Subject: Rear derailleur for our 12-speed trail bikes

Hello,

We build mid-priced mountain bikes with a single chainring and want our own rear derailleur for them, 100,000 a year. Complete and assembled, it should cost us no more than 18 euros.

It has to work with parts we already buy. The cassette has 12 sprockets, 11 to 52 teeth, 3.65 mm apart. The chain is 1/2 x 11/128 inch, 5.25 mm wide outside. The shifter moves 2.54 mm of wire per click and holds each gear itself; the wire is 1.2 mm, in 4 mm housing with a 6 mm ferrule. The frame has a standard hanger: M10 x 1, 8 mm deep, tightened with a 5 mm hexagon key to 8 to 12 N m. Its stop tab is 28 degrees behind plumb.

Riders use these bikes in mud, salt water and frost, and then hose them down. On rough descents the chain must neither slap nor come off, so a jerk on the slack side should meet at least 2 N m of resistance. Slack must still be taken up at once. The wheel must come out without unbolting anything from the hanger.

Shifting should need less than 60 N in the wire. Some riders push on after the last gear, which puts 250 N in the wire, and that must do no harm. Nor should a sideways knock of 50 N at the lowest point spoil the shifting.

Please keep it under 260 g, and no more than 50 mm out from the hanger's face, where rocks catch it.

Our component works casts, forges, presses, moulds, machines, heat-treats and paints. Nearby suppliers offer springs, bearings, sintered and injection-moulded metal, rubber, carbon laminates, extrusions and all standard fasteners.

Regards,
Product manager, trail bikes

**Design reasoning**

**What the cassette and the shifter ask**

Eleven steps of 3.65 mm make 40.2 mm of sideways travel, for 11 x 2.54 = 27.9 mm of wire. The pitch radius grows from 22.5 mm at 11 teeth to 105 mm at 52, so the guide pulley must also drop as it moves inboard. Each extra tooth takes half a pitch of chain: 41 / 2 x 12.7 = 260 mm of slack to store.

The load cases are 250 N in the wire against the inner stop, a 50 N knock at the lower pulley, and the chain jerking the cage forward.

**A linkage that follows the cone**

Two equal, parallel links keep the pulleys parallel to the sprockets. With upright pins the pulley would move straight inboard, and the cage's turning alone would have to follow the cone. I lean the pins 37 degrees. Links of 60 mm swing from -9 to 46 degrees, which moves them 60 x (sin 46 + sin 9) = 52.5 mm: 42 mm inboard and 32 mm down. Links of 45 mm would be lighter but need a 71 degree swing for the same travel.

The guide pulley sits 21 mm from the cage's shaft, so the turning cage lowers it by up to 23 mm more. I accept a wider gap at the small sprockets.

**Pulling the wire**

The housing stops at the rear of the upper knuckle, so the inner link gets a rear arm, a nylon fin with a groove for the wire. Pulling its tip toward the stop swings the link inboard. The wire's lever shortens as the links' sideways speed falls, which keeps the steps nearly equal.

An extension spring across the parallelogram's growing diagonal brings it back. At about 4.2 N/mm it is stretched 7.6 mm in the smallest gear and 20 mm in the largest, so it pulls 32 to 84 N. Two M4 screws in the outer link set the ends of the travel.

At the inner stop the 250 N gives at most 7.5 N m on the link, or 7.5 / 60 mm = 125 N across it at a front pin. The stop screw works only 18 mm from the outer link's rear pin, so it takes 7.5 / 18 mm = 417 N, and that pin 417 - 125 = 292 N. The pin is 4.42 mm across and bears on 4.7 mm of the upper knuckle, which makes about 14 MPa on average, and more at the lower end, beside the screw. The knuckles turn on plain pins in reamed holes; their wear in grit isn't shown and has to be tested. Bushes would wear longer, but cost more.

**Storing the chain**

The pulley centres are 110.5 mm apart, with the lower pulley 122 mm from the shaft. The cage swings 169 degrees, about 143 of them usable before the chain meets the rear keeper. I estimate that this stores about 300 mm. Centres of 75 mm would bring the lower pulley to 87 mm from the shaft and lose about 2 x 35 x sin 71.5 = 66 mm, which is too much.

A torsion spring of 11 turns turns the cage back. Its rate is about 0.25 N m per radian; wound 120 degrees at assembly, it gives 0.5 N m at the back stop and 1.2 N m fully forward. Round wire of equal stiffness would be 2.05 mm thick against 1.8 mm for square, and the stack 3 mm longer. With rocks in mind I take square wire, which keeps the housing that much narrower.

**Damping one way only**

Plain friction of 2 N m or more would hold the cage against its own 0.5 N m spring, and the chain would hang slack. So a bought roller clutch, HF1012, sits on the shaft. It locks when the cage is jerked forward and runs free on the way back.

When locked, it turns a 16 mm steel sleeve inside a friction ring of two thin halves. A garter spring of flat wire squeezes the halves with some 4 kN in all. The halves cover 92% of the sleeve, so it slips at 4,000 x 0.12 x 8 mm x 0.92 = 3.5 N m. A clamp screw could set this torque, but every unit would need adjusting. The garter spring closes on itself, so no plastic carries its force, and two opposite ribs in the knuckle take only the torque.

**Hanging on the frame**

The upper knuckle swings on the mounting bolt, whose shoulder is tight on the hanger. Chain pull turns the knuckle until a screw meets a loose stop plate, which lies on the hanger's tab. That screw sets the gap between pulley and sprocket. For wheel removal the knuckle swings back 50 degrees.

**Materials and processes at 100,000 a year**

- The upper knuckle, outer link and spring cap are die-cast A380. Forgings would be stronger but need far more machining. Castings ask for draft, cored heavy places and reamed holes.
- The lower knuckle and fin are moulded in PA6-GF30, which has about half the density of aluminium. The cover is ASA; the pulleys and wire guide are acetal.
- The inner link is 1.5 mm S355 sheet, pressed, with its pin holes reamed after bending. The outer cage plate is 2.5 mm 7075-T6 and the inner one 2 mm 6061-T6. Carbon plates would save grams but not fit the price.
- The stop plate and friction ring are small, stepped and hard, so they are injection-moulded steel.
- Pivot pins, bushes, press nuts and pulley bolts are cold-headed. The mounting bolt, chamber plug and sleeve are turned.
- Screws, anchor pin, clip, wave washer, dust seal and roller clutch are bought.

**Putting it together**

1. Fit the wire guide, return spring and anchor pin to the upper knuckle. Add the links, fin and lower knuckle, and rivet the pins.
2. Put in the cage shaft, torsion spring and seal, then press on the cap.
3. Screw on the outer plate, wind the cage 120 degrees and fit the stop screw.
4. Insert the clutch pack, plug and cover. The cover's screw goes in dry, because threadlocker cracks ASA.
5. Stack the pulleys between the plates and bolt them up.
6. Add the mounting bolt, washer, stop plate and clip, then the adjusting and clamp screws.

**Check against the brief**

- Sprockets: travel met, 42 mm for 40.2. Pulley position at each click, estimated within 0.4 mm: to be tested.
- Chain for 41 teeth: to be tested; about 300 mm estimated for 260.
- Chain width and ferrule: met, 9 mm between the plates for 5.25, and a 6 mm seat.
- Hanger: met, M10 x 1, 8 mm long, 5 mm hexagon. The stop plate is drawn against a tab 15 degrees behind plumb; for one at 28, the gap screw is backed out about 5 turns. 12 N m pulls 12 / (0.2 x 10 mm) = 6 kN, with twist some 200 MPa in the undercut against a yield near 500.
- Wheel removal: nothing is unbolted, but it isn't shown that 50 degrees of swing clears the cassette. Lay it out with frame and wheel.
- Resistance to a jerk, 2 N m: to be tested. The estimate is 3.5 N m at a friction of 0.12 but 2.4 at 0.08, and 0.2 mm of scatter in the garter spring moves it by 18%. Together they leave 1.9, plus 0.45 from the torsion spring; if samples miss 2, the garter spring must grip tighter.
- Chain slap and loss: to be tested on rough descents.
- Wire pull under 60 N: to be tested; about 43 N estimated before friction.
- 250 N in the wire: to be tested. The inner link is estimated at 285 MPa, against a yield of 355.
- Knock of 50 N: to be tested. One corner of the upper knuckle's fork may yield slightly, so it needs more metal before release. The outer plate needs the inner one bolted to it, so the pulley bolts must be tight.
- Mud, salt and frost: to be tested.
- Width of 50 mm: met, about 43 mm at the heads of the cover's screw and the front limit screw.
- Mass of 260 g: missed, at about 302 g. The steel clutch and the strong springs make up most of the excess. Before release the buyer must either accept about 302 g or allow more than 18 euros for taking 42 g off. The model still has the full 302 g or so, with none of that taken off.
- Cost: not costed. Pieces and assembly must be priced against the 18 euros. Unbushed pins, castings and an unadjusted clutch serve it.

Three weak spots remain. A cage that is let go strikes its nylon stop rib perhaps with no strength to spare, so samples should be tried cold, and the rib thickened if one cracks. The stop plate runs near its fatigue limit when the clutch slips, so it should be cycled, and made thicker than 2 mm if it fails. The torsion spring may give only 0.45 N m near the back stop, because winding it first shifts its end turns sideways onto their seats. That loss stays, so check there that slack is still taken up at once; if not, wind the spring beyond 120 degrees.

design.py (build123d, millimetres) builds the pieces and their assembly, and ends with product, the parts list, where each made piece names the folder of its shop programs. Its other words: bodies: what moves as one, the first standing still; joins: how the copies of a body hold; joints: a tree, each at 0 in the pose drawn; flexible: thin and springy; stops: copies that meet at the end of a range; loops: pins that close a linkage; springs: their two ends; order: each copy with the way it comes from, and how far; show: about six seconds of the product at work; stands: false if it is held, hung or bolted down; mounted: what a wall, door or bench holds; part_of: the larger machine; yearly: how many are made in a year; spec: the ratings, loads, sizes and flows of such a product. Part 1 of 2:

FILE: design.py
"""Rear derailleur, 12-speed, long cage, with a slant parallelogram and a roller clutch."""
from functools import cache
from math import acos, cos, degrees, radians, sin, tan

from build123d import *


# Pieces on the bolt and on the cage shaft have z outboard, from the hanger's face.
# Pieces of the linkage have x forward, y inboard and z along the pins.
# Outlines are lists of corners: x, y and the corner's radius.
HEIGHT, ROLL, SLANT = 157.7, 13, 37  # bolt above the floor, the body's turn on it, lean of the pins
DRAFT, SLIDE_DRAFT, EDGE = 1.5, 0.8, 0.3
M4, M4_PITCH, M4_CORE, M5, M5_PITCH = 4, 0.7, 3.3, 5, 0.8
NUT_L, NUT_SHANK, NUT_HOLE_D, NUT_GRIP, NUT_FLANGE_D = 5, 1.4, 6.5, 0.1, 8.6  # knurled nuts for the M5 threads in sheet

# Mounting bolt
BOLT_D, BOLT_PLAY, BOLT_HEAD_D, BOLT_HEAD_H, BOLT_BORE_D, BOLT_MOUTH = 13, 0.1, 18, 2.5, 9.5, 0.6
THREAD_D, THREAD_PITCH, THREAD_L, THREAD_CHAMFER = 10, 1, 8, 0.7  # standard hanger thread M10 x 1
RELIEF_D, RELIEF_W = 8.6, 1.5  # undercut, so that the shoulder seats
KEY_AF, KEY_TOP = 5, 16  # for a 5 mm hexagon key
GROOVE_D, GROOVE_Z, GROOVE_W, CLIP_D, CLIP_T = 11.8, 1.7, 1.1, 15.2, 1  # for a crescent ring, which turns inside the stop plate's tooth
BOLT_WASHER, WASHER_T = (13.4, 17.6), 0.5  # wave washer as fitted

# Stop plate and gap screw
STOP_T, STOP_Z, STOP_DISC_R = 2, 2.8, 11
STOP_NOSE = [(0, 0), (8.5, 5), (18.8, -10, 1), (7.5, -8.2, 1), (6, -8.5)]
STOP_ARM = [(0, 0), (3.8, -10.3), (18.5, -5, 8), (21, 13.3, 1), (9.5, 13.3, 2), (0, 9)]  # it leaves the disc on a tangent
STOP_ROOT = 1  # radius at the feet of tab and tooth
GAP_ANGLE, GAP_R, GAP_Z, GAP_TIP, GAP_SCREW_L = 210, 15.3, 9, 9, 16
EAR_W, TAB_SPAN, TAB_T, TAB_TOP = 3.5, (11, 19.5), 3, 12
HANGER_STOP, HANGER_OFF = 242, 4  # a standard hanger's stop: 28 degrees behind plumb, 4 from the bolt, from R 8.5 to 11.5
TOOTH_SPAN, TOOTH_W, TOOTH_END = (8, 14), 4, -4
SWING_BACK, PEG_ANGLE, PEG_W, NOTCH_R = 50, 110, 2, 8.6  # the peg keeps the plate's tab near the screw

# Upper knuckle
BOSS_R, BOSS_BACK, BOSS_FRONT, ARM_BACK = 11.3, 4.9, 22, 13
HOUSING_AT, HOUSING_ANGLE, HOUSING_R, HOUSING_L, ARM_FRONT_Z = Vector(-35.3, -7.6, 25), 220, (4.8, 3.6), 12.2, 32
FERRULE_D, FERRULE_H = 6, 7  # for the ferrule of a 4 mm shift housing, and the guide's collar under it
GUIDE_D, GUIDE_GRIP, GUIDE_COLLAR, GUIDE_BORE = 5, 0.15, 1.2, 1.6  # lines the wire's way out
GUIDE_FLAT = 2.45  # from its axis; a flat that keeps the gate's vestige clear of the bore
FLARE_AT, FLARE_R, FLARE_ANGLE = 9.5, 7, 32  # its mouth follows the wire through all gears
FLUTES, FLUTE_W = ((-27, -15, 6), (-23, -14.5, 5)), 2.4  # x, upper end, depth; deep, to core the head
ARM = [(-22.5, -5, 20), (-33.4, -9.6, 1), (-36.6, -5.8, 2), (-45.6, -13.4, 2), (-41.8, -18, 3), (-34.6, -21, 3), (-33.8, -28, 3), (-22, -27.5, 4),
       (-16.5, -13.5, 7)]
ARM_FACE = [(15, 0), (15, BOSS_FRONT), (-14.5, BOSS_FRONT, 8), (-23, ARM_FRONT_Z, 7), (-30, ARM_FRONT_Z, 15), (-47, 27.5), (-47, 0)]
ARM_FLANK = [(0, 0), (-31, -11), (-31, -24), (-3.5, -16.5, 20), (7.5, -7.5)]
HOUSING_SEAT, SEAT_FLOOR = [(-37, -5), (-31.5, -11, 3), (-20.5, -11.8), (-18, -2), (-37, 0)], 28.5
ARM_POCKETS = [([(-20.3, -8, 1.4), (-29.6, -11.5, 1.4), (-29.6, -15.5, 1.4), (-18.5, -11.7, 1.4)], 11.5),  # outline and depth
               ([(-11.7, 3.3, 0.8), (-19.3, -5.5, 0.8), (-11.7, -1.5, 1)], 6.5),
               ([(-5.5, -11.2, 0.8), (-8.5, -9.4, 1), (-16.5, -14.1, 0.8), (-5.5, -13.4, 0.8)], 5)]
RIVET_ROOM = 4.2  # radius of the way for the tool that spins the rear outer pin over
POST_X, POST_BACK, SEAT_STEP = -6.3, [(-11.7, -30), (-9.7, 26)], 10  # from the rear outer pin

# Linkage
PIN_A, PIN_B = Vector(-23.5, -38.5, 27.5), Vector(-4.5, 20)  # rear outer pin on the body; rear inner pin from it
LINK_L, HIGH, LOW, END_PLAY = 60, -9, 46, 0.12  # the links' angles at the smallest and at the largest sprocket
HOLE_D, PIN_D, PIN_HEAD_D, PIN_HEAD_H, RIVET_D, RIVET_H = 4.5, 4.42, 7.5, 1.2, 6.8, 1.2
ANCHOR, ANCHOR_D, ANCHOR_L, ANCHOR_GRIP, HOOK_Z = Vector(1, 7.5, 10.4), 3, 14, 0.03, 8.5  # the return spring's ends
RETURN_D, RETURN_WIRE, RETURN_COILS, RETURN_FREE = 9.2, 1.5, 27, 51.5  # 32 to 84 N

# Outer link
OUTER_H, OUTER_FORK, EYE_R, WEB, WEB_IN = 20, (3, 17.5), 5.8, (1.3, 53), -4.8
LIMIT_X, LIMIT_Z, LIMIT_TIP, LIMIT_L = (18, 44.5), 1.8, 9, 18  # low screw, high screw; each has 3.2 left to go in
LIMIT_HEAD_D, LIMIT_HEAD_H = 7, 2.6  # the small pan head of JIS B 1111, which goes down into the link's seats
LIMIT_BOSS_R, LIMIT_BOSS = 4.1, (-5.8, 5.5)
BEAD_X, BEAD_Z, BEAD_R, BEAD_SPAN = (35, 38.5), 0.8, 1.6, (-6.6, 0.6)  # beads across the lower flange
OUTER_LINK = [(-EYE_R, -5.4, 5.6), (27, -8.6, 150), (LINK_L + EYE_R, -5.4, 5.6), (LINK_L + EYE_R, EYE_R, 5.6), (LINK_L - 2, EYE_R, 4),
              (LINK_L - 9, 1.5, 8), (9, 1.5, 8), (2, EYE_R, 4), (-EYE_R, EYE_R, 5.6)]
WEB_PAD = [(7, WEB_IN - 0.5), (WEB[1] - 0.5, WEB_IN - 0.5), (WEB[1] - 0.5, -3.5), (50, -1.8, 3), (12, -1.8, 6)]  # against twisting
PANELS = [[(9, 11, 0.8), (24, 11.5, 2), (25, 16.5, 1), (11, 16.5, 1)], [(26.5, 17.3, 0.8), (29, 13, 3), (51, 8.5, 1), (51, 17.3, 1)]]

# Inner link, cable clamp and fin
INNER_T, INNER_FORK, INNER_PLAY, BRIDGE, BRIDGE_Y, BRIDGE_R = 1.5, 17, 0.25, (-14.5, -1), 7.5, 2.4
TONGUE = [(BRIDGE[0], 6.1), (-25, 5.4, 1), (-25, 2.4, 1), (-4, -5, 8)]  # the fin turns the link by it
ARM_FRONT = [(65.3, -6.8, 5.3), (65.3, 6.2, 5.3), (18, 12.5, 50), (4.5, 11.7, 2.5), (2, BRIDGE_Y, 1.5), (BRIDGE[1], BRIDGE_Y), (BRIDGE[0], BRIDGE_Y)]
LOWER_ARM = [*TONGUE, (10.5, -5, 1.5), (13, -1, 1.5), (36, 0.5, 70), *ARM_FRONT]
UPPER_ARM = [(BRIDGE[0], 4, 1.5), (-4, -5, 5), (4.5, -5, 4.5), (11, 4.5, 8), (38, 2.5, 70), *ARM_FRONT]
CLAMP_AT, CLAMP_T, CLAMP_W, CLAMP_HOLE_D = (17.5, 4.7), 2, 9, 5.3
CLAMP_BEND_Y, CLAMP_BEND_R, CLAMP_END, CLAMP_TAB = -1.1, 1, 11.5, 3.5
WIRE_OFF, WIRE_GROOVE = 3.5, (1.5, 0.45)  # the groove for a 1.2 mm wire: how far from the screw, its diameter and depth
FIN_TILT, FIN_RISE, FIN_T, FIN_HUB, FIN_ROOT, FIN_EDGE = 43, 2, 4.8, (-6, -0.7), -14.3, 1.2
FIN_DISC = [(-33.5, -15.8, 1), (-44.7, -7.2, 6), (-56.9, -3.9, 6.9), (-39.6, 15.1, 15), (-25, 15.4, 9), (-19.5, 10.3, 3), (-13.5, 10.3), (-13.5, -3.8),
            (-26, -6.8, 12)]
FIN_ARM = [(8, -7.2, 6.8), (-3.5, -7.2, 6.5), (-12, -4.2, 10), (-24, 1, 30), (-37, 1.6, 8), (-42, 5.5), (8, 6.6, 6.8)]
FIN_RECESS, FIN_WEB = [(-33, -12, 1), (-42.5, -5.3, 6), (-41.5, 5, 2), (-20, 1, 1), (-20, -13)], 1.2
FIN_WINDOW = [(-37, -8.3, 0.8), (-41, -2, 6), (-39.5, 3, 0.8), (-31.7, 0.6, 0.8)]
FIN_POCKET = [(-38, 5.3, 1), (-29, 3.5, 1), (-29, 9.5, 1), (-35, 9.5, 1)]
FIN_PAD, FIN_PAD_TOP, SOCKET_PLAY = [(-28, 0, 1.5), (-15, -2), (-15, 9.3), (-28, 8.5, 1.5)], 4.8, 0.12  # over the link's tongue
FIN_STRUT, STRUT_Y = [(-31, 0), (-13, 0), (-13, 18), (-17, 18, 1.5), (-31, 2)], (-3.4, 0.6)  # leans on the link's upper bend
# The wire's arm shortens as the links swing in: each sprocket of 3.65 takes 2.54 of wire, a ratio of 1.44
FIN_TRACK, TRACK_W, TRACK_END = [(-15, -25.7), (-52.4, -1.25, 5.4), (-40.7, 11.7, 9.4), (-15, 12.2)], 1.8, -20

# Lower knuckle and cover
SHAFT_AT, NOSE_X = Vector(60.3, -57.5), 1.3  # the shaft from the bolt; the neck's end from the front outer pin
BARREL_R, BARREL_BACK, BARREL_FRONT, FRONT_R = 14.5, 3.3, 36.5, 13.8
KNUCKLE_FACE, KNUCKLE_RIM = [(30, BARREL_FRONT), (-14, BARREL_FRONT, 18), (-40, 17.5)], 0.7  # a bevel for the rim's rounding
CHAMBER_R, FLOOR, POST_R = 12.3, (19.9, 20.9), 7.25
NOSE_POCKET = [(-8, -3.6), (2.5, -3.2, 3), (6.3, 1.5, 2), (6.3, 6.1, 1), (-8, 6.4)]
COVER_T, COVER_R, COVER_DOME, COVER_PEG, NOTCH_ANGLE, COVER_SCREW_L = 2.2, 12.7, 4, (-8, 17), -75, 6
COVER = [(-9.2, 25.8, 28), (-18.1, 28, 0.9), (-17.1, 22, 2), (-22.7, 20, 0.9), (-22.7, 17, 0.9), (-12.6, 13.3, 8)]

# Cage shaft and clutch
SHAFT_D, SHAFT_PLAY, SHAFT_ENDS, SHAFT_AF, SHAFT_GRIP = 9, 0.06, (-4.6, 34.3), 7, 0.04
SHAFT_COLLAR_D, SHAFT_COLLAR, SHAFT_TAP, SHAFT_BORE = 12.5, (21, 22), 9, (4, 27)
TRACK_D, CLUTCH_D, CLUTCH_L, CLUTCH_Z, CLUTCH_GRIP = 10, 14, 12, 22.1, 0.015  # roller clutch HF1012 for 5.3 N m, in an N6 seat
SLEEVE_D = 16
RING_T, RING_FLANGE_R, RING_FLANGE_H = 0.5, 10.3, 2.8  # the friction ring, in two halves; greased, it slips at 3.5 N m
RING_END = [(1, 8.2), (2.1, 8.5), (2.5, 10)]  # a half's end: the shell runs on behind the rib, and the flange bears on it
RING_ROOM_R, RING_KEY_ARC, RING_KEY_H = 10.65, 26, 2.9  # two opposite ribs in the ring's gaps take the torque as a couple
GARTER_T, GARTER_W, GARTER_TURNS, GARTER_GRIP = 1.9, 0.6, 14, 1.1  # flat wire on edge, GARTER_GRIP smaller when free
GARTER_FADE = 180  # the grip fades over so many degrees at each end, so that the tips don't press the sleeve oval
PLUG_D, PLUG_PITCH, PLUG_CHAMFER, PLUG_SKIRT, PLUG_BOSS_D = 24, 1, 0.7, (21.2, 22.4), 12  # the skirt seats on a shoulder
PLUG_FOOT, PLUG_THREAD, PLUG_ROOF, PLUG_FACE, PLUG_TOP = 29.5, 32.2, 34.5, 36, 39
PLUG_TAP, PLUG_DRILL = 31.8, 30.2  # how far tap and drill go in
SPANNER_R, SPANNER_D, SPANNER_H = 4.1, 2, 2.2  # for a pin spanner

# Cage spring, its cap and the cage's stop
COIL_R, COIL_WIRE, COIL_TURNS, COIL_PITCH, COIL_Z = 10.6, 1.8, 11, 1.92, -2.25  # square wire
LEG_R, LEG_L, LEG_ANGLE, PRELOAD = 3, 2, 130, 120  # wound up by PRELOAD degrees to 0.5 N m
ARBOR_R, ARBOR_H = 8.5, 2.6  # its end turns bear on the root of the knuckle's post and on the foot of the cap's hub
CAP_R, CAP_TOP, CAP_FLOOR, CAP_HUB, CAP_HUB_R = 14.8, 3, -3.3, 3.15, 6
CAP_PEGS, CAP_PEG_D, CAP_PEG_H = ((8, 3), (-8, -3)), 3.5, 2.2  # they set and drive the outer plate
PEG_HOLE_D, PEG_SLOT = CAP_PEG_D + 0.05, 0.5  # the front peg's hole is so much longer, along the line of the two
SEAL, SEAL_T, SEAL_SQUEEZED = (24.5, 27), 3, 2  # a ring of foam, drawn squeezed, which hardly brakes the cage
STOP_R, STOP_ANGLE, STOP_HEAD_R, CAGE_SWING = 18.7, 250, 3.5, 169
STOP_RIB, STOP_RIB_H = [(-STOP_HEAD_R, -3, 0.6), (-STOP_HEAD_R, 3.5), (-24, 3), (-24, 0), (-9, -3.6, 8)], 4.5  # it runs back into the neck

# Cage: places from the shaft, x forward and y up
OUTER_T, INNER_PLATE_T, PLATE_FACE = 2.5, 2, -5
TIP_HOLE_D, LEG_HOLE_D, SHAFT_HOLE = 4.4, 2.7, (4.3, 7.6)  # for the stop screw's tip, the spring's leg and a DIN 965 M4 head
OUTER_PLATE = [(-120.5, -89.5, 2), (-124.4, -99, 3), (-94, -117, 10), (-74.5, -104.5, 14), (-74.3, -78.3, 6), (-17.5, -45.8, 50),
               (14.5, -7.5, 14), (14, 14, 13.5), (-29.5, 12, 9), (-29.5, -3, 8), (-24.2, -12, 10), (-23.4, -24, 16), (-39.4, -46.3, 40)]
OUTER_WINDOWS = [[(-118, -92.8, 1.5), (-111.4, -88.8, 1.5), (-110.6, -101.3, 1.5), (-118.6, -96.5, 1.5)],
                 [(-86.3, -81.5, 1.6), (-92.6, -79, 4), (-106.8, -87, 4), (-107.3, -102.5, 17), (-91, -110, 4), (-80.5, -103, 2),
                  (-81, -98.4, 2), (-92, -96.5, 8), (-91.3, -85, 4)],
                 [(-19.8, -26.5, 1.5), (-9.5, -30.7, 1.5), (-17.5, -40, 30), (-35.8, -50.6, 1.5)],
                 [(-16.4, -13, 2), (-17.1, -23.6, 1.5), (-9, -27, 1.5), (-6.8, -23, 2), (-9, -15, 2)]]
BEVEL, BEVEL_OFF = 1.6, 0.8  # the bevels are milled, with round run-outs
BEVELS = [[(-71.7, -77.7), (-17, -46.4, 50.8), (2.8, -22.7)], [(-49.8, -50.7), (-120.9, -88.8)]]  # BEVEL_OFF outside the long edges
INNER_PLATE = [(-113.5, -89.5, 2), (-111, -98), (-104, -109.5, 14), (-86, -113, 6), (-72, -96, 10), (-71, -78, 8), (-35.6, -48.1, 40),
               (-19.5, -36.5, 12), (-3, -16.5, 14), (0, 5, 10), (-16, 17, 12), (-30, 10, 9), (-29.3, -31, 15), (-63, -60.3, 60)]
INNER_WINDOWS = [[(-25.3, -32.5, 1.5), (-19, -31.5, 1.5), (-8, -14, 3), (-7, 6, 2), (-12.5, 6, 2), (-12.5, -9, 6), (-21.5, -15, 5)],
                 [(-65, -65.5, 1.5), (-91, -79, 1.5), (-78, -78.5, 3)]]
KEEPERS = ((-116, -94.2), 190), ((-15.2, -32.4), -40)  # chain keepers: place and direction
KEEPER_W, KEEPER_H, KEEPER_R = 7, 8.5, 5

# Pulleys
PULLEYS, PULLEY_TURNS = ((-21, 1.8), (-82.5, -90)), (9, 7)  # guide, tension
TEETH, TIP_R, ROOT_R, SEAT_R, TOOTH_T = 11, 22.5, 18.6, 5, 2  # for 1/2 x 11/128 inch chain
SLOTS, SLOT_R, SLOT_W, SLOT_ARC = 5, 13.5, 3, 42
BUSH_D, BUSH_BORE, BUSH_L, HUB_L = 8, 5.2, 8.2, 7.9
DUST_D, DUST_T, DUST_H, DUST_BEND = 18, 0.4, 2.6, 0.5  # a cup, whose lip runs in the pulley's pocket
AXLE_D, AXLE_HEAD_D, AXLE_HOLE_D, AXLE_THREAD = M5, 8.4, 5.5, 7.5
AXLE_AF, AXLE_SOCKET = 3, (0.3, -2)  # for a 3 mm hexagon key

NUT_TOP = NUT_L - NUT_SHANK
CAGE_GAP = BUSH_L + 2 * DUST_T
AXLE_L = INNER_PLATE_T + CAGE_GAP + OUTER_T + NUT_TOP
INNER_FACE = PLATE_FACE - OUTER_T - CAGE_GAP
PULLEY_Z = INNER_FACE + CAGE_GAP / 2
SIDE = Location(Plane((0, 0, HEIGHT), x_dir=(1, 0, 0), z_dir=(0, -1, 0)))
BODY = SIDE * Rot(Z=ROLL)
REAR = Pos(PIN_A) * Rot(X=-90 - SLANT)  # the linkage's frame on the upper knuckle
PIN_C = Vector(LINK_L, 0).rotate(Axis.Z, HIGH)
FRONT = Pos(-SHAFT_AT) * REAR * Pos(PIN_C)  # and on the lower knuckle
GAP = Rot(Z=GAP_ANGLE)
HOUSING = Location(Plane(HOUSING_AT, x_dir=(0, 0, 1), z_dir=Vector(1, 0).rotate(Axis.Z, HOUSING_ANGLE)))  # z along the wire
FIN = Rot(X=FIN_TILT) * Pos(Z=-FIN_RISE)  # the linkage's frame on the fin
HOOK = PIN_C + PIN_B + Vector(0, 0, HOOK_Z)
RETURN_L = round((HOOK - ANCHOR).length + (ANCHOR_D + PIN_D) / 2 + RETURN_WIRE, 2)
STOP_AT = Vector(STOP_R, 0).rotate(Axis.Z, STOP_ANGLE)
LEG_AT = Vector(COIL_R, LEG_R).rotate(Axis.Z, LEG_ANGLE)
RING_KEY = Rot(Z=LEG_ANGLE - degrees(LEG_R / COIL_R))  # the first rib stands over the cage spring's upper leg
RING_KEYS = [RING_KEY * Rot(Z=turn) * Pos(Z=CLUTCH_Z) for turn in (0, 180)]
GARTER_BORE, GARTER_H = SLEEVE_D + 2 * RING_T, GARTER_W * (GARTER_TURNS + 1)
PLATE_HOLES = [(STOP_AT.rotate(Axis.Z, ROLL), TIP_HOLE_D), (LEG_AT.rotate(Axis.Z, ROLL), LEG_HOLE_D), (CAP_PEGS[1], PEG_HOLE_D)]
PEG_SLOT_ENDS = [Vector(CAP_PEGS[0]) + Vector(CAP_PEGS[0]).normalized() * way * PEG_SLOT / 2 for way in (-1, 1)]
OUTER_SEAT = (OUTER_FORK[0] + END_PLAY, OUTER_FORK[1] - END_PLAY)
INNER_SEAT = (INNER_PLAY, INNER_FORK - INNER_PLAY)
FIN_GRIP = INNER_FORK + INNER_T - FIN_HUB[0]
NECK_X = FRONT.position.X + NOSE_X
BASE = (Align.CENTER, Align.CENTER, Align.MIN)


def turned(corners, angle):
    """Corners turned about the origin."""
    c, s = cos(radians(angle)), sin(radians(angle))
    return [(x * c - y * s, x * s + y * c, *r) for x, y, *r in corners]


def outline(corners, round_end=0):
    """A face from corners. With round_end they run anticlockwise, and tangents to a circle about the origin close them."""
    points = [Vector(c[:2]) for c in corners]
    with BuildSketch() as sketch:
        with BuildLine():
            if round_end:
                first, last = (p.normalized().rotate(Axis.Z, way * degrees(acos(round_end / p.length))) * round_end
                               for p, way in ((points[0], -1), (points[-1], 1)))
                Polyline(first, *points, last)
                TangentArc(last, first, tangent=last - points[-1])
            else:
                Polyline(points, close=True)
        make_face()
        for x, y, *radius in corners:
            if radius:
                fillet(sketch.vertices().sort_by_distance((x, y, 0))[0], radius[0])
    face = sketch.face()
    return face if face.normal_at().Z > 0 else -face


def prism(corners, plane, length, draft=0, round_end=0):
    """An outline on a plane, extruded along its normal or, for a negative length, against it; it narrows by draft."""
    solid = Solid.extrude(outline(corners, round_end), (0, 0, length))
    if draft:
        sides = [face for face in solid.faces() if abs(face.normal_at().Z) < 0.5]
        solid = solid.draft(sides, Plane.XY, draft if length > 0 else -draft)
    return plane * solid


def lathed(corners):
    """A profile (radius, z) revolved about z."""
    return Solid.revolve(Plane.XZ * outline(corners), 360, Axis.Z)


def rectangle(x0, x1, y0, y1, *radius):
    return [(x0, y0, *radius), (x1, y0, *radius), (x1, y1, *radius), (x0, y1, *radius)]


def flange(width, thickness, radius, height):
    """A bend of 90 degrees and its leg. It starts at x = 0 on the upper face z = 0 and rises to height."""
    out = radius + thickness
    profile = [(-0.5, 0), (radius, 0, radius), (radius, height), (out, height), (out, -thickness, out), (-0.5, -thickness)]
    return prism(profile, Plane.XZ.offset(-width / 2), width)


def slope(length, angle=DRAFT):
    return length * tan(radians(angle))


def rim(part, rise):
    """The edges round the faces that look toward +z."""
    front = [face.edges() for face in part.faces() if face.normal_at().Z > rise]
    return [edge for edge in part.edges() if sum(edge in edges for edges in front) == 1]


def bore(at, way, d, depth):
    """A drilled hole, which ends in the drill's point."""
    return Plane(at, z_dir=way) * lathed([(0, -1), (d / 2, -1), (d / 2, depth), (0, depth + 0.3 * d)])


def lug_room():
    """The room round the upper knuckle's lug in which the links swing."""
    return REAR * prism([(-9.7, -4), (31, -4), (31, 23.2), (-9.7, 23.2, 4)], Plane.YZ.offset(POST_X + 70), -70, SLIDE_DRAFT)

def fin_room():
    """The room behind the housing stop into which the fin swings."""
    return (REAR * prism([*POST_BACK, (-40, 26), (-40, -30)], Plane.XY.offset(-30), 90)).split(Plane.XY.offset(HOUSING_AT.Z), Keep.BOTTOM)

def arm_hollows():
    """The pockets that core the arm, and the riveting tool's way past it."""
    r, mouth = RIVET_ROOM, RIVET_ROOM + slope(12)
    return [*[prism(plan, Plane.XY.offset(ARM_BACK), depth, 2) for plan, depth in ARM_POCKETS],
            REAR * prism([(-mouth, 8), (-r, -r, r - 0.1), (r, -r, r - 0.1), (mouth, 8)], Plane.XY.offset(OUTER_H), 16)]


def rear_lug():
    """The post that carries the two rear pins and the spring's anchor, with a gusset to the arm and the stop for the low screw."""
    x, (outer_low, outer_high), (inner_low, inner_high) = LIMIT_X[0], OUTER_SEAT, INNER_SEAT
    low_stop = turned([(x - 3.5, LIMIT_TIP, 1), (x + 2.8, LIMIT_TIP, 0.8), (x + 2.8, LIMIT_TIP + 4.5, 2.5)], LOW)
    plan = [POST_BACK[0], (-1.2, -30), (-0.7, -4.6), (4.5, -4.4, 4.3), (5, 11, 3), (2.5, 14, 2), *low_stop, (*POST_BACK[1], 2.6)]
    inner = [(SEAT_STEP, outer_low), (SEAT_STEP, inner_low), (30, inner_low), (30, inner_high), (11.5, inner_high)]
    with BuildPart() as lug:
        add(prism(plan, Plane.XY, 25))
        post = prism([(-4.6, outer_low, 6), *inner, (-1, 25), (-10, 25), (-10, 10)], Plane.YZ.offset(POST_X), -6)
        seats = prism([(-4.6, outer_low), *inner, (11.5, outer_high), (-10, outer_high), (-10, 10)], Plane.YZ.offset(POST_X), 20, SLIDE_DRAFT)
        add(post + seats, mode=Mode.INTERSECT)
        with BuildSketch(Plane.YZ.offset(-3.5)):  # fork for the return spring
            add(outline(rectangle(-2.8, 13.2, 5.7, 15.1)))
        with BuildSketch(Plane.YZ.offset(10)):
            add(outline(rectangle(-9.5, 33, 5.4, 15.4)))
        loft(ruled=True, mode=Mode.SUBTRACT)
        add(prism([(-3.5, 13.2), (1.5, 11.6), (12, 11.6), (12, 35.9)], Plane.XY.offset(14), 5), mode=Mode.SUBTRACT)
        add(prism(rectangle(16, 33, 4.5, 11.5, 1.5), Plane.YZ.offset(POST_X), 20, -SLIDE_DRAFT), mode=Mode.SUBTRACT)  # cored
    return REAR * lug.part


def upper_knuckle_casting():
    back, depth = Plane.XY.offset(ARM_BACK), BOSS_BACK - ARM_BACK
    cored, seat, head = BOLT_D / 2 - 0.3, BOSS_FRONT - BOLT_HEAD_H - WASHER_T, BOLT_HEAD_D / 2 + 0.15
    ear = prism(rectangle(9, GAP_R + 4.3, -EAR_W, EAR_W, 1), back.offset(6), depth - 6, 1)
    peg = prism(rectangle(NOTCH_R + 0.2, STOP_DISC_R, -PEG_W, PEG_W, 0.6), Plane.XY.offset(BOSS_BACK), 0.1 - STOP_T)
    with BuildPart() as knuckle:
        add(prism(ARM, back, 25, DRAFT, BOSS_R))
        add(prism(ARM_FACE, Plane.XZ.offset(-20), 60), mode=Mode.INTERSECT)
        fillet(rim(knuckle, 0.3), 1.1)
        add(prism(ARM_FLANK, back, 8.5, 25))
        add(arm_hollows(), mode=Mode.SUBTRACT)
        for x, top, deep in FLUTES:
            flute = rectangle(x - FLUTE_W / 2, x + FLUTE_W / 2, -32, top, 1)
            add(prism(flute, Plane.XY.offset(ARM_FRONT_Z + 2), -deep, 2.5), mode=Mode.SUBTRACT)
        add([lug_room(), fin_room()], mode=Mode.SUBTRACT)
        add(rear_lug())
        add(prism(HOUSING_SEAT, Plane.XY.offset(SEAT_FLOOR), 10, -8), mode=Mode.SUBTRACT)
        add(HOUSING * lathed([(0, 0), (HOUSING_R[0], 0.1, 0.6), (HOUSING_R[1], HOUSING_L - 0.1, 0.8), (0, HOUSING_L)]))
        with Locations(Plane(back.origin, z_dir=(0, 0, -1))):
            Cone(BOSS_R, BOSS_R + slope(depth), -depth, align=BASE)
        add([GAP * ear, Rot(Z=PEG_ANGLE) * peg])  # for the gap screw and the stop plate
        add(lathed([(0, 0), (cored, 0), (cored - 0.3, ARM_BACK), (cored, seat), (head, seat), (head + 0.2, BOSS_FRONT + 1),
                    (0, BOSS_FRONT + 1)]), mode=Mode.SUBTRACT)
    return knuckle.part


def make_upper_knuckle():
    with BuildPart() as knuckle:
        add(upper_knuckle_casting())
        Cylinder(BOLT_D / 2, BOSS_FRONT, align=BASE, mode=Mode.SUBTRACT)
        add([HOUSING * bore((0, 0, 0), (0, 0, 1), *hole) for hole in ((FERRULE_D, FERRULE_H), (GUIDE_D, HOUSING_L))], mode=Mode.SUBTRACT)
        add(GAP * bore((GAP_R, -EAR_W, GAP_Z), (0, 1, 0), M4, 2 * EAR_W + 1), mode=Mode.SUBTRACT)
        for at, d in (((0, 0), HOLE_D), (PIN_B, HOLE_D), ((ANCHOR.X, ANCHOR.Y), ANCHOR_D - ANCHOR_GRIP)):
            add(REAR * Pos(at) * Solid.make_cylinder(d / 2, OUTER_H), mode=Mode.SUBTRACT)
    return knuckle.part


def make_wire_guide():
    """The ferrule bears on its collar; the wire runs out over the flare."""
    neck, collar, inside, top = (GUIDE_D + GUIDE_GRIP) / 2, FERRULE_D / 2 - 0.05, GUIDE_BORE / 2, FERRULE_H - GUIDE_COLLAR
    mouth = Vector(inside + FLARE_R, FLARE_AT) - Vector(FLARE_R, 0).rotate(Axis.Z, -FLARE_ANGLE)
    with BuildPart() as guide:
        add(lathed([(inside, top + 0.6), (inside + 0.6, top), (collar, top), (collar, FERRULE_H + 0.03), (neck, FERRULE_H + 0.6 * (FERRULE_D / 2 - neck)),
                    (neck, mouth.Y - 1.5), (neck - 0.15, mouth.Y), (mouth.X, mouth.Y), (inside, FLARE_AT + slope(FLARE_R, FLARE_ANGLE / 2), FLARE_R - 0.1)]))
        split(bisect_by=Plane.YZ.offset(GUIDE_FLAT), keep=Keep.BOTTOM)
    return guide.part


def make_mounting_bolt():
    r, tip, head, under = (BOLT_D - BOLT_PLAY) / 2, THREAD_D / 2, BOLT_HEAD_D / 2, BOSS_FRONT - BOLT_HEAD_H
    mouth = BOLT_BORE_D / 2 + BOLT_MOUTH
    with BuildPart() as bolt:
        add(lathed([(0, -THREAD_L), (tip - THREAD_CHAMFER, -THREAD_L), (tip, THREAD_CHAMFER - THREAD_L), (tip, -RELIEF_W), (RELIEF_D / 2, -RELIEF_W),
                    (RELIEF_D / 2, 0), (r, 0), (r, GROOVE_Z), (GROOVE_D / 2, GROOVE_Z), (GROOVE_D / 2, GROOVE_Z + GROOVE_W), (r, GROOVE_Z + GROOVE_W),
                    (r, under, 0.2), (head, under), (head, BOSS_FRONT - EDGE), (head - EDGE, BOSS_FRONT), (mouth, BOSS_FRONT), (0, BOSS_FRONT - mouth)]))
        add(bore((0, 0, BOSS_FRONT), (0, 0, -1), BOLT_BORE_D, BOSS_FRONT - KEY_TOP), mode=Mode.SUBTRACT)
        with BuildSketch(Plane.XY.offset(KEY_TOP)):
            RegularPolygon(KEY_AF / 2, 6, major_radius=False)
        extrude(amount=-KEY_TOP - THREAD_L, mode=Mode.SUBTRACT)
    return bolt.part


def make_ring(bore, outside, height):
    with BuildPart() as ring:
        Cylinder(outside / 2, height, align=BASE)
        Hole(bore / 2)
    return ring.part


def make_clip():
    with BuildPart() as clip:
        with BuildSketch():
            Circle(CLIP_D / 2)
            Circle(GROOVE_D / 2, mode=Mode.SUBTRACT)
            Polygon((0, -5.3), (3, -5.3), (6, -8), (9, 0), (6, 8), (3, 5.3), (0, 5.3), align=None, mode=Mode.SUBTRACT)
        extrude(amount=CLIP_T)
    return clip.part


def make_stop_plate():
    """The gap screw bears on its tab, and its tooth lies on the hanger's stop."""
    with BuildPart() as plate:
        with BuildSketch():
            Circle(STOP_DISC_R)
            add([outline(STOP_NOSE), GAP * outline(STOP_ARM)])
            add(outline(turned([(20, -PEG_W), (NOTCH_R, -PEG_W, 0.5), (NOTCH_R, slope(NOTCH_R, 32), NOTCH_R)], PEG_ANGLE - SWING_BACK)
                        + turned([(NOTCH_R, PEG_W, 2), (20, PEG_W)], PEG_ANGLE - SWING_BACK + 68)), mode=Mode.SUBTRACT)  # notch for the peg
            Circle((BOLT_D + BOLT_PLAY) / 2, mode=Mode.SUBTRACT)
        extrude(amount=STOP_T)
        add(GAP * prism(rectangle(*TAB_SPAN, GAP_TIP, GAP_TIP + TAB_T, 0.6), Plane.XY.offset(STOP_T), TAB_TOP - STOP_Z - STOP_T, 0.5))
        add(Rot(Z=HANGER_STOP) * prism(rectangle(*TOOTH_SPAN, -HANGER_OFF - TOOTH_W, -HANGER_OFF, 0.6), Plane.XY, TOOTH_END - STOP_Z, 0.5))
        feet = [wire for face in plate.faces().filter_by(Plane.XY) for wire in face.inner_wires() if len(wire.edges()) > 1]
        fillet([edge for wire in feet for edge in wire.edges()], STOP_ROOT)
    return plate.part


LIMIT_SEATS = [Plane((x, LIMIT_BOSS[0], LIMIT_Z), z_dir=(0, -1, 0)) for x in LIMIT_X]


def boss(x, start, end, r=LIMIT_BOSS_R, z=LIMIT_Z):
    """A length of a limit screw's boss or of a bead; it tapers from start to end."""
    length = abs(end - start)
    return Solid.make_cone(r, r - slope(length), length, Plane((x, start, z), z_dir=(0, end - start, 0)))


@cache
def outer_channel():
    """The room between the outer link's flanges, which runs out beside the web."""
    flare = slope(8 + EYE_R, 1)
    with BuildPart() as channel:
        add(prism(rectangle(-9, LINK_L + 9, OUTER_FORK[0] - flare, OUTER_FORK[1] + flare), Plane.XZ.offset(-8), 20, 1))
        add(prism(rectangle(*WEB, -2, OUTER_H + 2), Plane.XZ.offset(13), -13 - WEB_IN, 2), mode=Mode.SUBTRACT)
        fillet(channel.edges().filter_by(Axis.X).filter_by_position(Axis.Y, WEB_IN - 0.1, WEB_IN + 0.1), 0.6)
        add(prism(WEB_PAD, Plane.XY, OUTER_H), mode=Mode.SUBTRACT)
        add([boss(x, WEB_IN - 1, LIMIT_BOSS[1]) for x in LIMIT_X], mode=Mode.SUBTRACT)
    return channel.part


def outer_link_casting():
    with BuildPart() as link:
        with BuildSketch(Plane.XY.offset(-0.05)):
            add(outline(OUTER_LINK))
        extrude(amount=OUTER_H + 0.1)
        fillet(link.edges().filter_by(Axis.Z, reverse=True), 0.9)
        side = rectangle(-9, LINK_L + 9, 0, OUTER_H)
        add(prism(side, Plane.XZ, 10, 1) + prism(side, Plane.XZ, -10, 1), mode=Mode.INTERSECT)
        add([boss(x, 0, y) for x in LIMIT_X for y in LIMIT_BOSS])
        add([boss(x, 0, y, BEAD_R, BEAD_Z) for x in BEAD_X for y in BEAD_SPAN])
        add(outer_channel(), mode=Mode.SUBTRACT)
        add([prism(panel, Plane.XZ.offset(9), -2.8, 8) for panel in PANELS], mode=Mode.SUBTRACT)
        with Locations(LIMIT_SEATS):
            Cone(3.7, 4, 5, align=BASE, mode=Mode.SUBTRACT)
    return link.part


def make_outer_link():
    with BuildPart() as link:
        add(outer_link_casting())
        with Locations(LIMIT_SEATS):
            Hole(M4 / 2)
        with Locations((0, 0, OUTER_H), (LINK_L, 0, OUTER_H)):
            Hole(HOLE_D / 2)
    return link.part


def make_inner_link():
    out, top = BRIDGE_R + INNER_T, INNER_FORK + INNER_T
    bridge = [(-0.5, -INNER_T), (out, -INNER_T, out), (out, top, out), (-0.5, top),
              (-0.5, INNER_FORK), (BRIDGE_R, INNER_FORK, BRIDGE_R), (BRIDGE_R, 0, BRIDGE_R), (-0.5, 0)]
    with BuildPart() as link:
        add(prism(LOWER_ARM, Plane.XY, -INNER_T))
        add(prism(UPPER_ARM, Plane.XY.offset(INNER_FORK), INNER_T))
        add(Pos(Y=BRIDGE_Y) * prism(bridge, Plane.YZ.offset(BRIDGE[0]), BRIDGE[1] - BRIDGE[0]))
        with Locations(CLAMP_AT):
            Cylinder(NUT_HOLE_D / 2, 2 * INNER_T, mode=Mode.SUBTRACT)
        with Locations((0, 0, OUTER_H), (LINK_L, 0, OUTER_H)):
            Hole(HOLE_D / 2)
    return link.part


def make_press_nut():
    shank, flange = (NUT_HOLE_D + NUT_GRIP) / 2, NUT_FLANGE_D / 2
    with BuildPart() as nut:
        add(lathed([(M5 / 2, -NUT_SHANK), (shank, -NUT_SHANK), (shank, 0), (flange, 0), (flange, NUT_TOP, 0.4), (M5 / 2, NUT_TOP)]))
    return nut.part


def clamp_plan():
    """About the screw, the tab toward +x."""
    reach, root = CLAMP_AT[1] - CLAMP_END, CLAMP_AT[1] - CLAMP_BEND_Y
    with BuildSketch() as plan:
        add(outline([(root, -CLAMP_W / 2), (root, CLAMP_W / 2), (reach, CLAMP_W / 2, 2), (reach, -CLAMP_W / 2, 2)]))
        Circle(CLAMP_HOLE_D / 2, mode=Mode.SUBTRACT)
    return plan.face()


def make_clamp_plate():
    with BuildPart() as plate:
        extrude(clamp_plan(), CLAMP_T, dir=(0, 0, 1))
        add(Pos(CLAMP_AT[1] - CLAMP_BEND_Y, 0, CLAMP_T) * flange(CLAMP_W, CLAMP_T, CLAMP_BEND_R, CLAMP_TAB + INNER_T))
        with Locations((-WIRE_OFF, 0, CLAMP_T + WIRE_GROOVE[0] / 2 - WIRE_GROOVE[1])):
            Cylinder(WIRE_GROOVE[0] / 2, CLAMP_W, rotation=(90, 0, 0), mode=Mode.SUBTRACT)
    return plate.part


@cache
def fin_track():
    """The wire's groove round the fin, and the room outside it."""
    with BuildPart() as track:
        half = TRACK_W / 2 + slope(40, 0.5)
        add(prism(rectangle(-24, 18, -half, half), Plane.YZ.offset(TRACK_END - 40), 40, 0.5))
        add(prism(FIN_TRACK, Plane.XY.offset(-3), 6), mode=Mode.SUBTRACT)
    return track.part


def fin_seat():
    """The room over the fin's hub."""
    return FIN * prism(rectangle(FIN_ROOT - slope(45, SLIDE_DRAFT), 14, -10, 14), Plane.XY.offset(FIN_HUB[1] + 45), -45, SLIDE_DRAFT)


@cache
def fin_socket():
    """The room that the inner link's lower arm takes in the fin."""
    with BuildPart() as socket:
        with BuildSketch(Plane.XY.offset(-INNER_T)):
            add(outline([*TONGUE, (40, -5.4), (40, 12), (BRIDGE[0], 11.5)]))
            offset(amount=SOCKET_PLAY, kind=Kind.INTERSECTION)
        extrude(amount=INNER_T + 2 * SOCKET_PLAY)
    return FIN * socket.part


def cable_fin_moulding():
    with BuildPart() as fin:
        for way in (1, -1):
            add(prism(FIN_DISC, Plane.XY, way * FIN_T / 2, 2))
        fillet(fin.edges().group_by(Axis.Z)[0], 0.7)
        add(prism(FIN_RECESS, Plane.XY.offset(-FIN_T), FIN_T - FIN_WEB, 8), mode=Mode.SUBTRACT)
        arm = prism(FIN_ARM, Plane.XY.offset(FIN_HUB[0]), 14)
        arm = arm.fillet(FIN_EDGE, arm.edges().group_by(Axis.Z)[0])
        add((FIN * arm.split(Plane.YZ.offset(FIN_ROOT - 1), Keep.BOTTOM)).split(Plane.XY, Keep.BOTTOM))  # rib
        add(FIN * arm.split(Plane.YZ.offset(FIN_ROOT - 1), Keep.TOP).split(Plane.XY.offset(FIN_HUB[1]), Keep.BOTTOM))  # hub
        add(prism(FIN_PAD, Plane.XY, FIN_PAD_TOP, 5))
        add(prism(FIN_STRUT, Plane.XZ.offset(-STRUT_Y[1]), STRUT_Y[1] - STRUT_Y[0]) & prism(rectangle(-35, 0, *STRUT_Y), Plane.XY, 20, 1))
        add(prism(FIN_POCKET, Plane.XY.offset(FIN_T), -FIN_T, 3), mode=Mode.SUBTRACT)
        add(prism(FIN_WINDOW, Plane.XY.offset(FIN_T / 2), -FIN_T / 2 - FIN_WEB, 3), mode=Mode.SUBTRACT)
        add([fin_track(), fin_seat(), fin_socket()], mode=Mode.SUBTRACT)
    return fin.part


def make_cable_fin():
    with BuildPart() as fin:
        add(cable_fin_moulding())
        with Locations(FIN):
            Hole(HOLE_D / 2)
    return fin.part


def pin_head():
    return [(0, -PIN_HEAD_H), (PIN_HEAD_D / 4, 0.05 - PIN_HEAD_H, 8), (PIN_HEAD_D / 2, 0.3 - PIN_HEAD_H, 0.4),
            (PIN_HEAD_D / 2, 0), (PIN_D / 2, 0)]


def make_pin(grip):
    with BuildPart() as pin:
        add(lathed([*pin_head(), (PIN_D / 2, grip), (RIVET_D / 2, grip), (RIVET_D / 2, grip + 0.3),
                    (RIVET_D / 4, grip + RIVET_H, 3), (0, grip + RIVET_H)]))
    return pin.part


def make_return_spring():
    """The coils are drawn as a plain tube, and each hook as a hole across it"""
    with BuildPart() as spring:
        add(make_ring(RETURN_D - 2 * RETURN_WIRE, RETURN_D, RETURN_L))
        for z, d in (((ANCHOR_D + RETURN_WIRE) / 2, ANCHOR_D), (RETURN_L - (PIN_D + RETURN_WIRE) / 2, PIN_D)):
            with Locations((0, 0, z)):
                Cylinder(d / 2 + 0.2, 2 * RETURN_D, rotation=(90, 0, 0), mode=Mode.SUBTRACT)
    return spring.part

def leg_slot(mouth, floor, end, draft=0.5):
    """The seat of one leg of the cage spring, which slides in from the chamber's mouth and hooks over a rounded edge of its floor."""
    way, half = (1 if end < floor else -1), COIL_WIRE / 2 + 0.1
    near, far = way * (LEG_R - half), way * (LEG_R + half)
    slot = prism(rectangle(COIL_R - half, COIL_R + half, far, -near, 0.3), Plane.XY.offset(end), mouth - end, -draft)
    edge = prism(rectangle(near, -3 * far, floor, floor - 10 * way, LEG_R - half), Plane.YZ.offset(COIL_R - 2), 4)
    return Rot(Z=LEG_ANGLE) * (slot - edge)


def behind(drop):
    """All that lies more than drop behind the lower knuckle's face."""
    return Pos(Z=-drop) * prism([*KNUCKLE_FACE, (KNUCKLE_FACE[-1][0], 0), (KNUCKLE_FACE[0][0], 0)], Plane.XZ.offset(-80), 120)


@cache
def knuckle_hollow():  # cores out the neck from behind
    with BuildPart() as hollow:
        with BuildSketch(Plane.XY.offset(BARREL_FRONT - 2)):
            add(outline([(6, 9), (-11, 25.5, 25), (NECK_X + 2.6, 27.5), (NECK_X + 2.6, 17.5), (-11.5, 15, 9), (-9.5, 4)]))
        with BuildSketch(Plane.XY.offset(BARREL_BACK - 0.5)):
            add(outline([(8, 9.5), (-5.8, 23.5, 40), (NECK_X + 2, 57), (NECK_X + 2, 5.3), (-12, 5.3, 2), (-10, 0)]))
        loft(ruled=True)
        add(behind(2.6), mode=Mode.INTERSECT)
        add(lathed([(0, 0), (CHAMBER_R + 1.6, 0), (CHAMBER_R + 2.1, BARREL_FRONT), (0, BARREL_FRONT)]), mode=Mode.SUBTRACT)
        add(FRONT * prism([(-5, -30), (9.8, -30), (8.6, 8.7, 7), (-5, 8.7)], Plane.XY.offset(-20), 40), mode=Mode.SUBTRACT)
    return hollow.part


def nose_pockets():  # core out the outer eye from behind
    plan = prism(NOSE_POCKET, Plane.XY, OUTER_H)
    return [FRONT * (plan & prism(rectangle(-9, 9, z, z + 3.6), Plane.YZ.offset(-9), 16, SLIDE_DRAFT)) for z in (5.7, 11.3)]


def spring_chamber():
    ring = lathed([(POST_R, BARREL_BACK), (CHAMBER_R, BARREL_BACK), (CHAMBER_R - 0.2, FLOOR[0], 0.2), (ARBOR_R, FLOOR[0], 1)])
    return ring + leg_slot(BARREL_BACK, FLOOR[0], FLOOR[0] + LEG_R + LEG_L - COIL_WIRE / 2 + 0.2)


def front_lug():
    """The nose that carries the two front pins, with the stop for the high screw."""
    x, (outer_low, outer_high), (inner_low, inner_high) = LIMIT_X[1] - LINK_L, OUTER_SEAT, INNER_SEAT
    high_stop = turned([(x + 6, LIMIT_TIP, 2), (x - 2.5, LIMIT_TIP, 1), (x - 2.5, LIMIT_TIP + 4.5, 2)], HIGH)
    seats = [(-8, outer_low), (7, outer_low), (7, inner_low), (28, inner_low), (28, inner_high), (9, inner_high), (9, outer_high), (-8, outer_high)]
    eye = [(NOSE_X, -6), (NOSE_X + 6, -5.5, 5.4), (NOSE_X + 5, 3), (NOSE_X, 3)]
    with BuildPart() as lug:
        add(prism([(NOSE_X, -6), (-4.7, -5.8, 5.7), (-4.9, 9.5, 2), *high_stop, (-9.3, 25.3, 5), (NOSE_X, 25.7)], Plane.XY, OUTER_H))
        add(prism(seats, Plane.YZ.offset(NOSE_X), -22, SLIDE_DRAFT), mode=Mode.INTERSECT)
        # Fork for the return spring; only its lower cheek reaches out to the screw
        add(prism(rectangle(7.8, 30, 3.5, 13.7), Plane.YZ.offset(NOSE_X - 22), 22, SLIDE_DRAFT), mode=Mode.SUBTRACT)
        add(prism([(-4.9, 3), (-20, 3), (-20, 12), (-2, 12)], Plane.XY.offset(4), 15), mode=Mode.SUBTRACT)
        add(prism([(-9.8, 8), (-20, 8), (-20, 30), (-9.3, 30), (-9.3, 25.3), (-9.8, 14, 4), (-4, 8)], Plane.XY.offset(12), 8), mode=Mode.SUBTRACT)
        add(prism(eye, Plane.XY.offset(outer_low), outer_high - outer_low))
    return FRONT * lug.part


def lower_knuckle_moulding():
    seat, key_r, core = SHAFT_COLLAR_D / 2 + 0.25, GARTER_BORE / 2 + 0.2, (PLUG_D - PLUG_PITCH) / 2 - 0.1
    link_room = [(0, EYE_R + 0.5), (EYE_R + 0.5, EYE_R + 0.5, 5.8), (EYE_R + 1.3, -14), (0, -14)]
    with BuildPart() as knuckle:
        with BuildSketch(Plane.XY.offset(BARREL_FRONT + 0.5)):
            add(outline([(-10, 28.5, 24), (NECK_X - 2, 31.3), (NECK_X - 2, 16), (-13.4, 12.3, 8)], FRONT_R))
        with BuildSketch(Plane.XY.offset(BARREL_BACK)):
            add(outline([(-4.3, 25.5, 40), (NECK_X - 2, 70), (NECK_X - 2, 3), (-15, 3, 4)], BARREL_R))
        loft(ruled=True)
        add(behind(0), mode=Mode.INTERSECT)
        chamfer(rim(knuckle, 0.6), KNUCKLE_RIM)
        split(bisect_by=Plane.YZ.offset(NECK_X))
        split(bisect_by=Plane(FRONT).offset(OUTER_SEAT[1]), keep=Keep.BOTTOM)
        add(front_lug())
        add(FRONT * prism(link_room, Plane.XY.offset(OUTER_SEAT[0]), -20), mode=Mode.SUBTRACT)
        add(Rot(Z=STOP_ANGLE) * Pos(STOP_R, 0) * Rot(Z=45) * prism(STOP_RIB, Plane.XY.offset(BARREL_BACK), STOP_RIB_H, 1))
        add(lathed([(0, BARREL_BACK), (SHAFT_D / 2 - 0.15, BARREL_BACK), (SHAFT_D / 2 - 0.35, FLOOR[1]), (seat, FLOOR[1]), (seat + 0.1, CLUTCH_Z),
                    (RING_ROOM_R - 0.1, CLUTCH_Z), (RING_ROOM_R, PLUG_FOOT), (core - 0.1, PLUG_FOOT), (core, BARREL_FRONT), (0, BARREL_FRONT)]),
            mode=Mode.SUBTRACT)  # clutch chamber
        key = [(r, way * slope(r, RING_KEY_ARC / 2)) for r, way in ((key_r, -1), (core, -1), (core, 1), (key_r, 1))]
        add([place * prism(key, Plane.XY, RING_KEY_H, 0.6) for place in RING_KEYS])
        add([knuckle_hollow(), spring_chamber(), *nose_pockets()], mode=Mode.SUBTRACT)
        with Locations((*COVER_PEG, BARREL_FRONT)):
            Hole(1.6, 4)
    return knuckle.part


def make_lower_knuckle():
    with BuildPart() as knuckle:
        add(lower_knuckle_moulding())
        add(bore((0, 0, BARREL_FRONT), (0, 0, -1), PLUG_D - PLUG_PITCH, BARREL_FRONT - PLUG_DRILL), mode=Mode.SUBTRACT)
        with Locations((0, 0, BARREL_FRONT)):
            CounterBoreHole(SHAFT_D / 2, PLUG_D / 2, BARREL_FRONT - PLUG_TAP)
        with Locations(FRONT, FRONT * Pos(PIN_B)):
            Cylinder(HOLE_D / 2, 2 * OUTER_H, mode=Mode.SUBTRACT)
    return knuckle.part


def cover_recess():
    return prism([(-7, 17, 4.5)], Plane.XY.offset(BARREL_FRONT - 1), PLUG_TOP - BARREL_FRONT + 1, 45, 9.8)


def make_cover():
    top = BARREL_FRONT + COVER_T
    with BuildPart() as cover:
        add(prism(COVER, Plane.XY.offset(29), 11, DRAFT, COVER_R + 0.2))
        add(prism(KNUCKLE_FACE + [(x, z + COVER_T, *r) for x, z, *r in KNUCKLE_FACE[::-1]], Plane.XZ.offset(-40), 60), mode=Mode.INTERSECT)
        fillet(rim(cover, 0.3), 0.7)
        add(prism([(-8, 19, 5)], Plane.XY.offset(top - 0.3), COVER_DOME - COVER_T + 0.3, 62, 10.8))  # raised panel
        fillet(cover.edges(Select.NEW), 2.5)
        fillet(cover.edges().group_by(Axis.Z)[-1], 5)
        add(cover_recess(), mode=Mode.SUBTRACT)
        Hole(2.2)
        with Locations((*COVER_PEG, BARREL_FRONT - 2.5)):  # against turning
            Cylinder(1.5, 3, align=BASE)
        add(Rot(Z=NOTCH_ANGLE) * prism(rectangle(COVER_R - 1.7, COVER_R + 2, -0.6, 0.6), Plane.XY.offset(top - 1), 2), mode=Mode.SUBTRACT)
    return cover.part


def spring_cap_casting():
    lug = turned([(14.7, -4.6, 1.5), (STOP_R + 4.5, -4, 4), (STOP_R + 4.5, 3.2, 4.5)], STOP_ANGLE)
    seat, seal, back = BARREL_BACK - SEAL_SQUEEZED, SEAL[1] / 2 + 0.1, Plane.XY.offset(PLATE_FACE)
    with BuildPart() as cap:
        add(prism(lug, back, CAP_TOP - PLATE_FACE, DRAFT, CAP_R))
        add(lathed([(0, CAP_FLOOR), (CHAMBER_R - 0.2, CAP_FLOOR, 0.2), (CHAMBER_R - 0.1, seat), (seal, seat), (seal + 0.05, CAP_TOP), (0, CAP_TOP)]),
            mode=Mode.SUBTRACT)
        add(lathed([(0, CAP_FLOOR), (ARBOR_R, CAP_FLOOR), (ARBOR_R - slope(ARBOR_H, 3), CAP_FLOOR + ARBOR_H, 0.5),
                    (CAP_HUB_R + 0.1, CAP_FLOOR + ARBOR_H + 1, 0.8), (CAP_HUB_R, CAP_HUB), (0, CAP_HUB)]))
        add(leg_slot(seat, CAP_FLOOR, PLATE_FACE, DRAFT), mode=Mode.SUBTRACT)
        with BuildSketch(back):  # cored with draft, and broached afterwards
            RegularPolygon(SHAFT_AF / 2 - 0.35, 6, major_radius=False)
        extrude(amount=CAP_HUB - PLATE_FACE, taper=-1, mode=Mode.SUBTRACT)
        with BuildSketch(back):
            with Locations(turned(CAP_PEGS, -ROLL)):
                Circle(CAP_PEG_D / 2)
        extrude(amount=-CAP_PEG_H, taper=1)
    return cap.part


def make_spring_cap():
    with BuildPart() as cap:
        add(spring_cap_casting())
        with BuildSketch(Plane.XY.offset(PLATE_FACE)):
            RegularPolygon((SHAFT_AF - SHAFT_GRIP) / 2, 6, major_radius=False)
        extrude(amount=CAP_HUB - PLATE_FACE, mode=Mode.SUBTRACT)
        with Locations(STOP_AT):
            Hole(M4 / 2)
    return cap.part


def make_cage_shaft():
    r, journal, collar = TRACK_D / 2, (SHAFT_D - SHAFT_PLAY) / 2, SHAFT_COLLAR_D / 2
    (foot, top), (under, over) = SHAFT_ENDS, SHAFT_COLLAR
    with BuildPart() as shaft:
        add(lathed([(0, CAP_HUB), (journal, CAP_HUB), (journal, under), (collar, under), (collar, over), (r, over), (r, top - 0.8),
                    (r - 0.4, top), (0, top)]))
        with BuildSketch(Plane.XY.offset(CAP_HUB)):  # pressed into the spring cap
            RegularPolygon(SHAFT_AF / 2, 6, major_radius=False)
        extrude(amount=foot - CAP_HUB)
        add(bore((0, 0, top), (0, 0, -1), *SHAFT_BORE), mode=Mode.SUBTRACT)
        with Locations(Plane((0, 0, foot), z_dir=(0, 0, -1))):
            CounterBoreHole(M4_CORE / 2, M4 / 2, SHAFT_TAP)
    return shaft.part


def make_cage_spring():
    """A leg along the axis at each end; the coils are drawn as a plain ring"""
    r, height = COIL_WIRE / 2, COIL_PITCH * COIL_TURNS
    with BuildPart() as spring:
        add(lathed(rectangle(COIL_R - r, COIL_R + r, COIL_Z - r, COIL_Z + height + r)))
        for z, way in ((COIL_Z, -1), (COIL_Z + height, 1)):
            with BuildLine(Plane.YZ.offset(COIL_R)) as leg:
                FilletPolyline((way * r, z), (-way * LEG_R, z), (-way * LEG_R, z + way * (LEG_R + LEG_L)), radius=LEG_R)
            with BuildSketch(Plane((COIL_R, way * r, z), x_dir=(1, 0, 0), z_dir=(0, 1, 0))):
                RectangleRounded(COIL_WIRE - 0.04, COIL_WIRE - 0.04, 0.2)
            sweep(path=leg.line)
    return spring.part


def make_sleeve():
    r, bore, top = SLEEVE_D / 2, (CLUTCH_D - CLUTCH_GRIP) / 2, CLUTCH_L
    with BuildPart() as sleeve:
        add(lathed([(bore, 0), (r, 0), (r, top - EDGE), (r - EDGE, top), (bore + EDGE, top), (bore, top - EDGE)]))
    return sleeve.part


def ring_side():
    """All that lies on the +x side of the friction ring's gaps."""
    end = [*RING_END, (RING_END[-1][0], 30), (30, 30)]
    return prism([(x, -y) for x, y in end] + end[::-1], Plane.XY.offset(-20), 50)


def make_friction_ring(bore=SLEEVE_D):
    """One half: a thin shell on the sleeve, and a flange whose end bears on a rib of the knuckle."""
    r, back = bore / 2, GARTER_BORE / 2
    with BuildPart() as half:
        add(lathed([(r, 0), (RING_FLANGE_R, 0), (RING_FLANGE_R, RING_FLANGE_H), (back, RING_FLANGE_H, 0.2), (back, CLUTCH_L), (r, CLUTCH_L)]))
        add(ring_side(), mode=Mode.INTERSECT)
    return half.part


def make_garter_spring():
    """It presses the friction ring's halves evenly all round; the coils are drawn as a plain ring"""
    return make_ring(GARTER_BORE, GARTER_BORE + 2 * GARTER_T, GARTER_H)


def make_plug():
    r, (inside, skirt), c = PLUG_D / 2, (d / 2 for d in PLUG_SKIRT), PLUG_CHAMFER
    with BuildPart() as plug:
        add(lathed([(inside, PLUG_FOOT), (skirt, PLUG_FOOT), (skirt, PLUG_THREAD - r + skirt), (r, PLUG_THREAD), (r, PLUG_FACE - c), (r - c, PLUG_FACE),
                    (PLUG_BOSS_D / 2, PLUG_FACE), (PLUG_BOSS_D / 2, PLUG_TOP), (M4 / 2, PLUG_TOP), (M4 / 2, PLUG_ROOF), (inside, PLUG_ROOF)]))
        add([bore((x, 0, PLUG_TOP), (0, 0, -1), SPANNER_D, SPANNER_H) for x in (SPANNER_R, -SPANNER_R)], mode=Mode.SUBTRACT)
    return plug.part
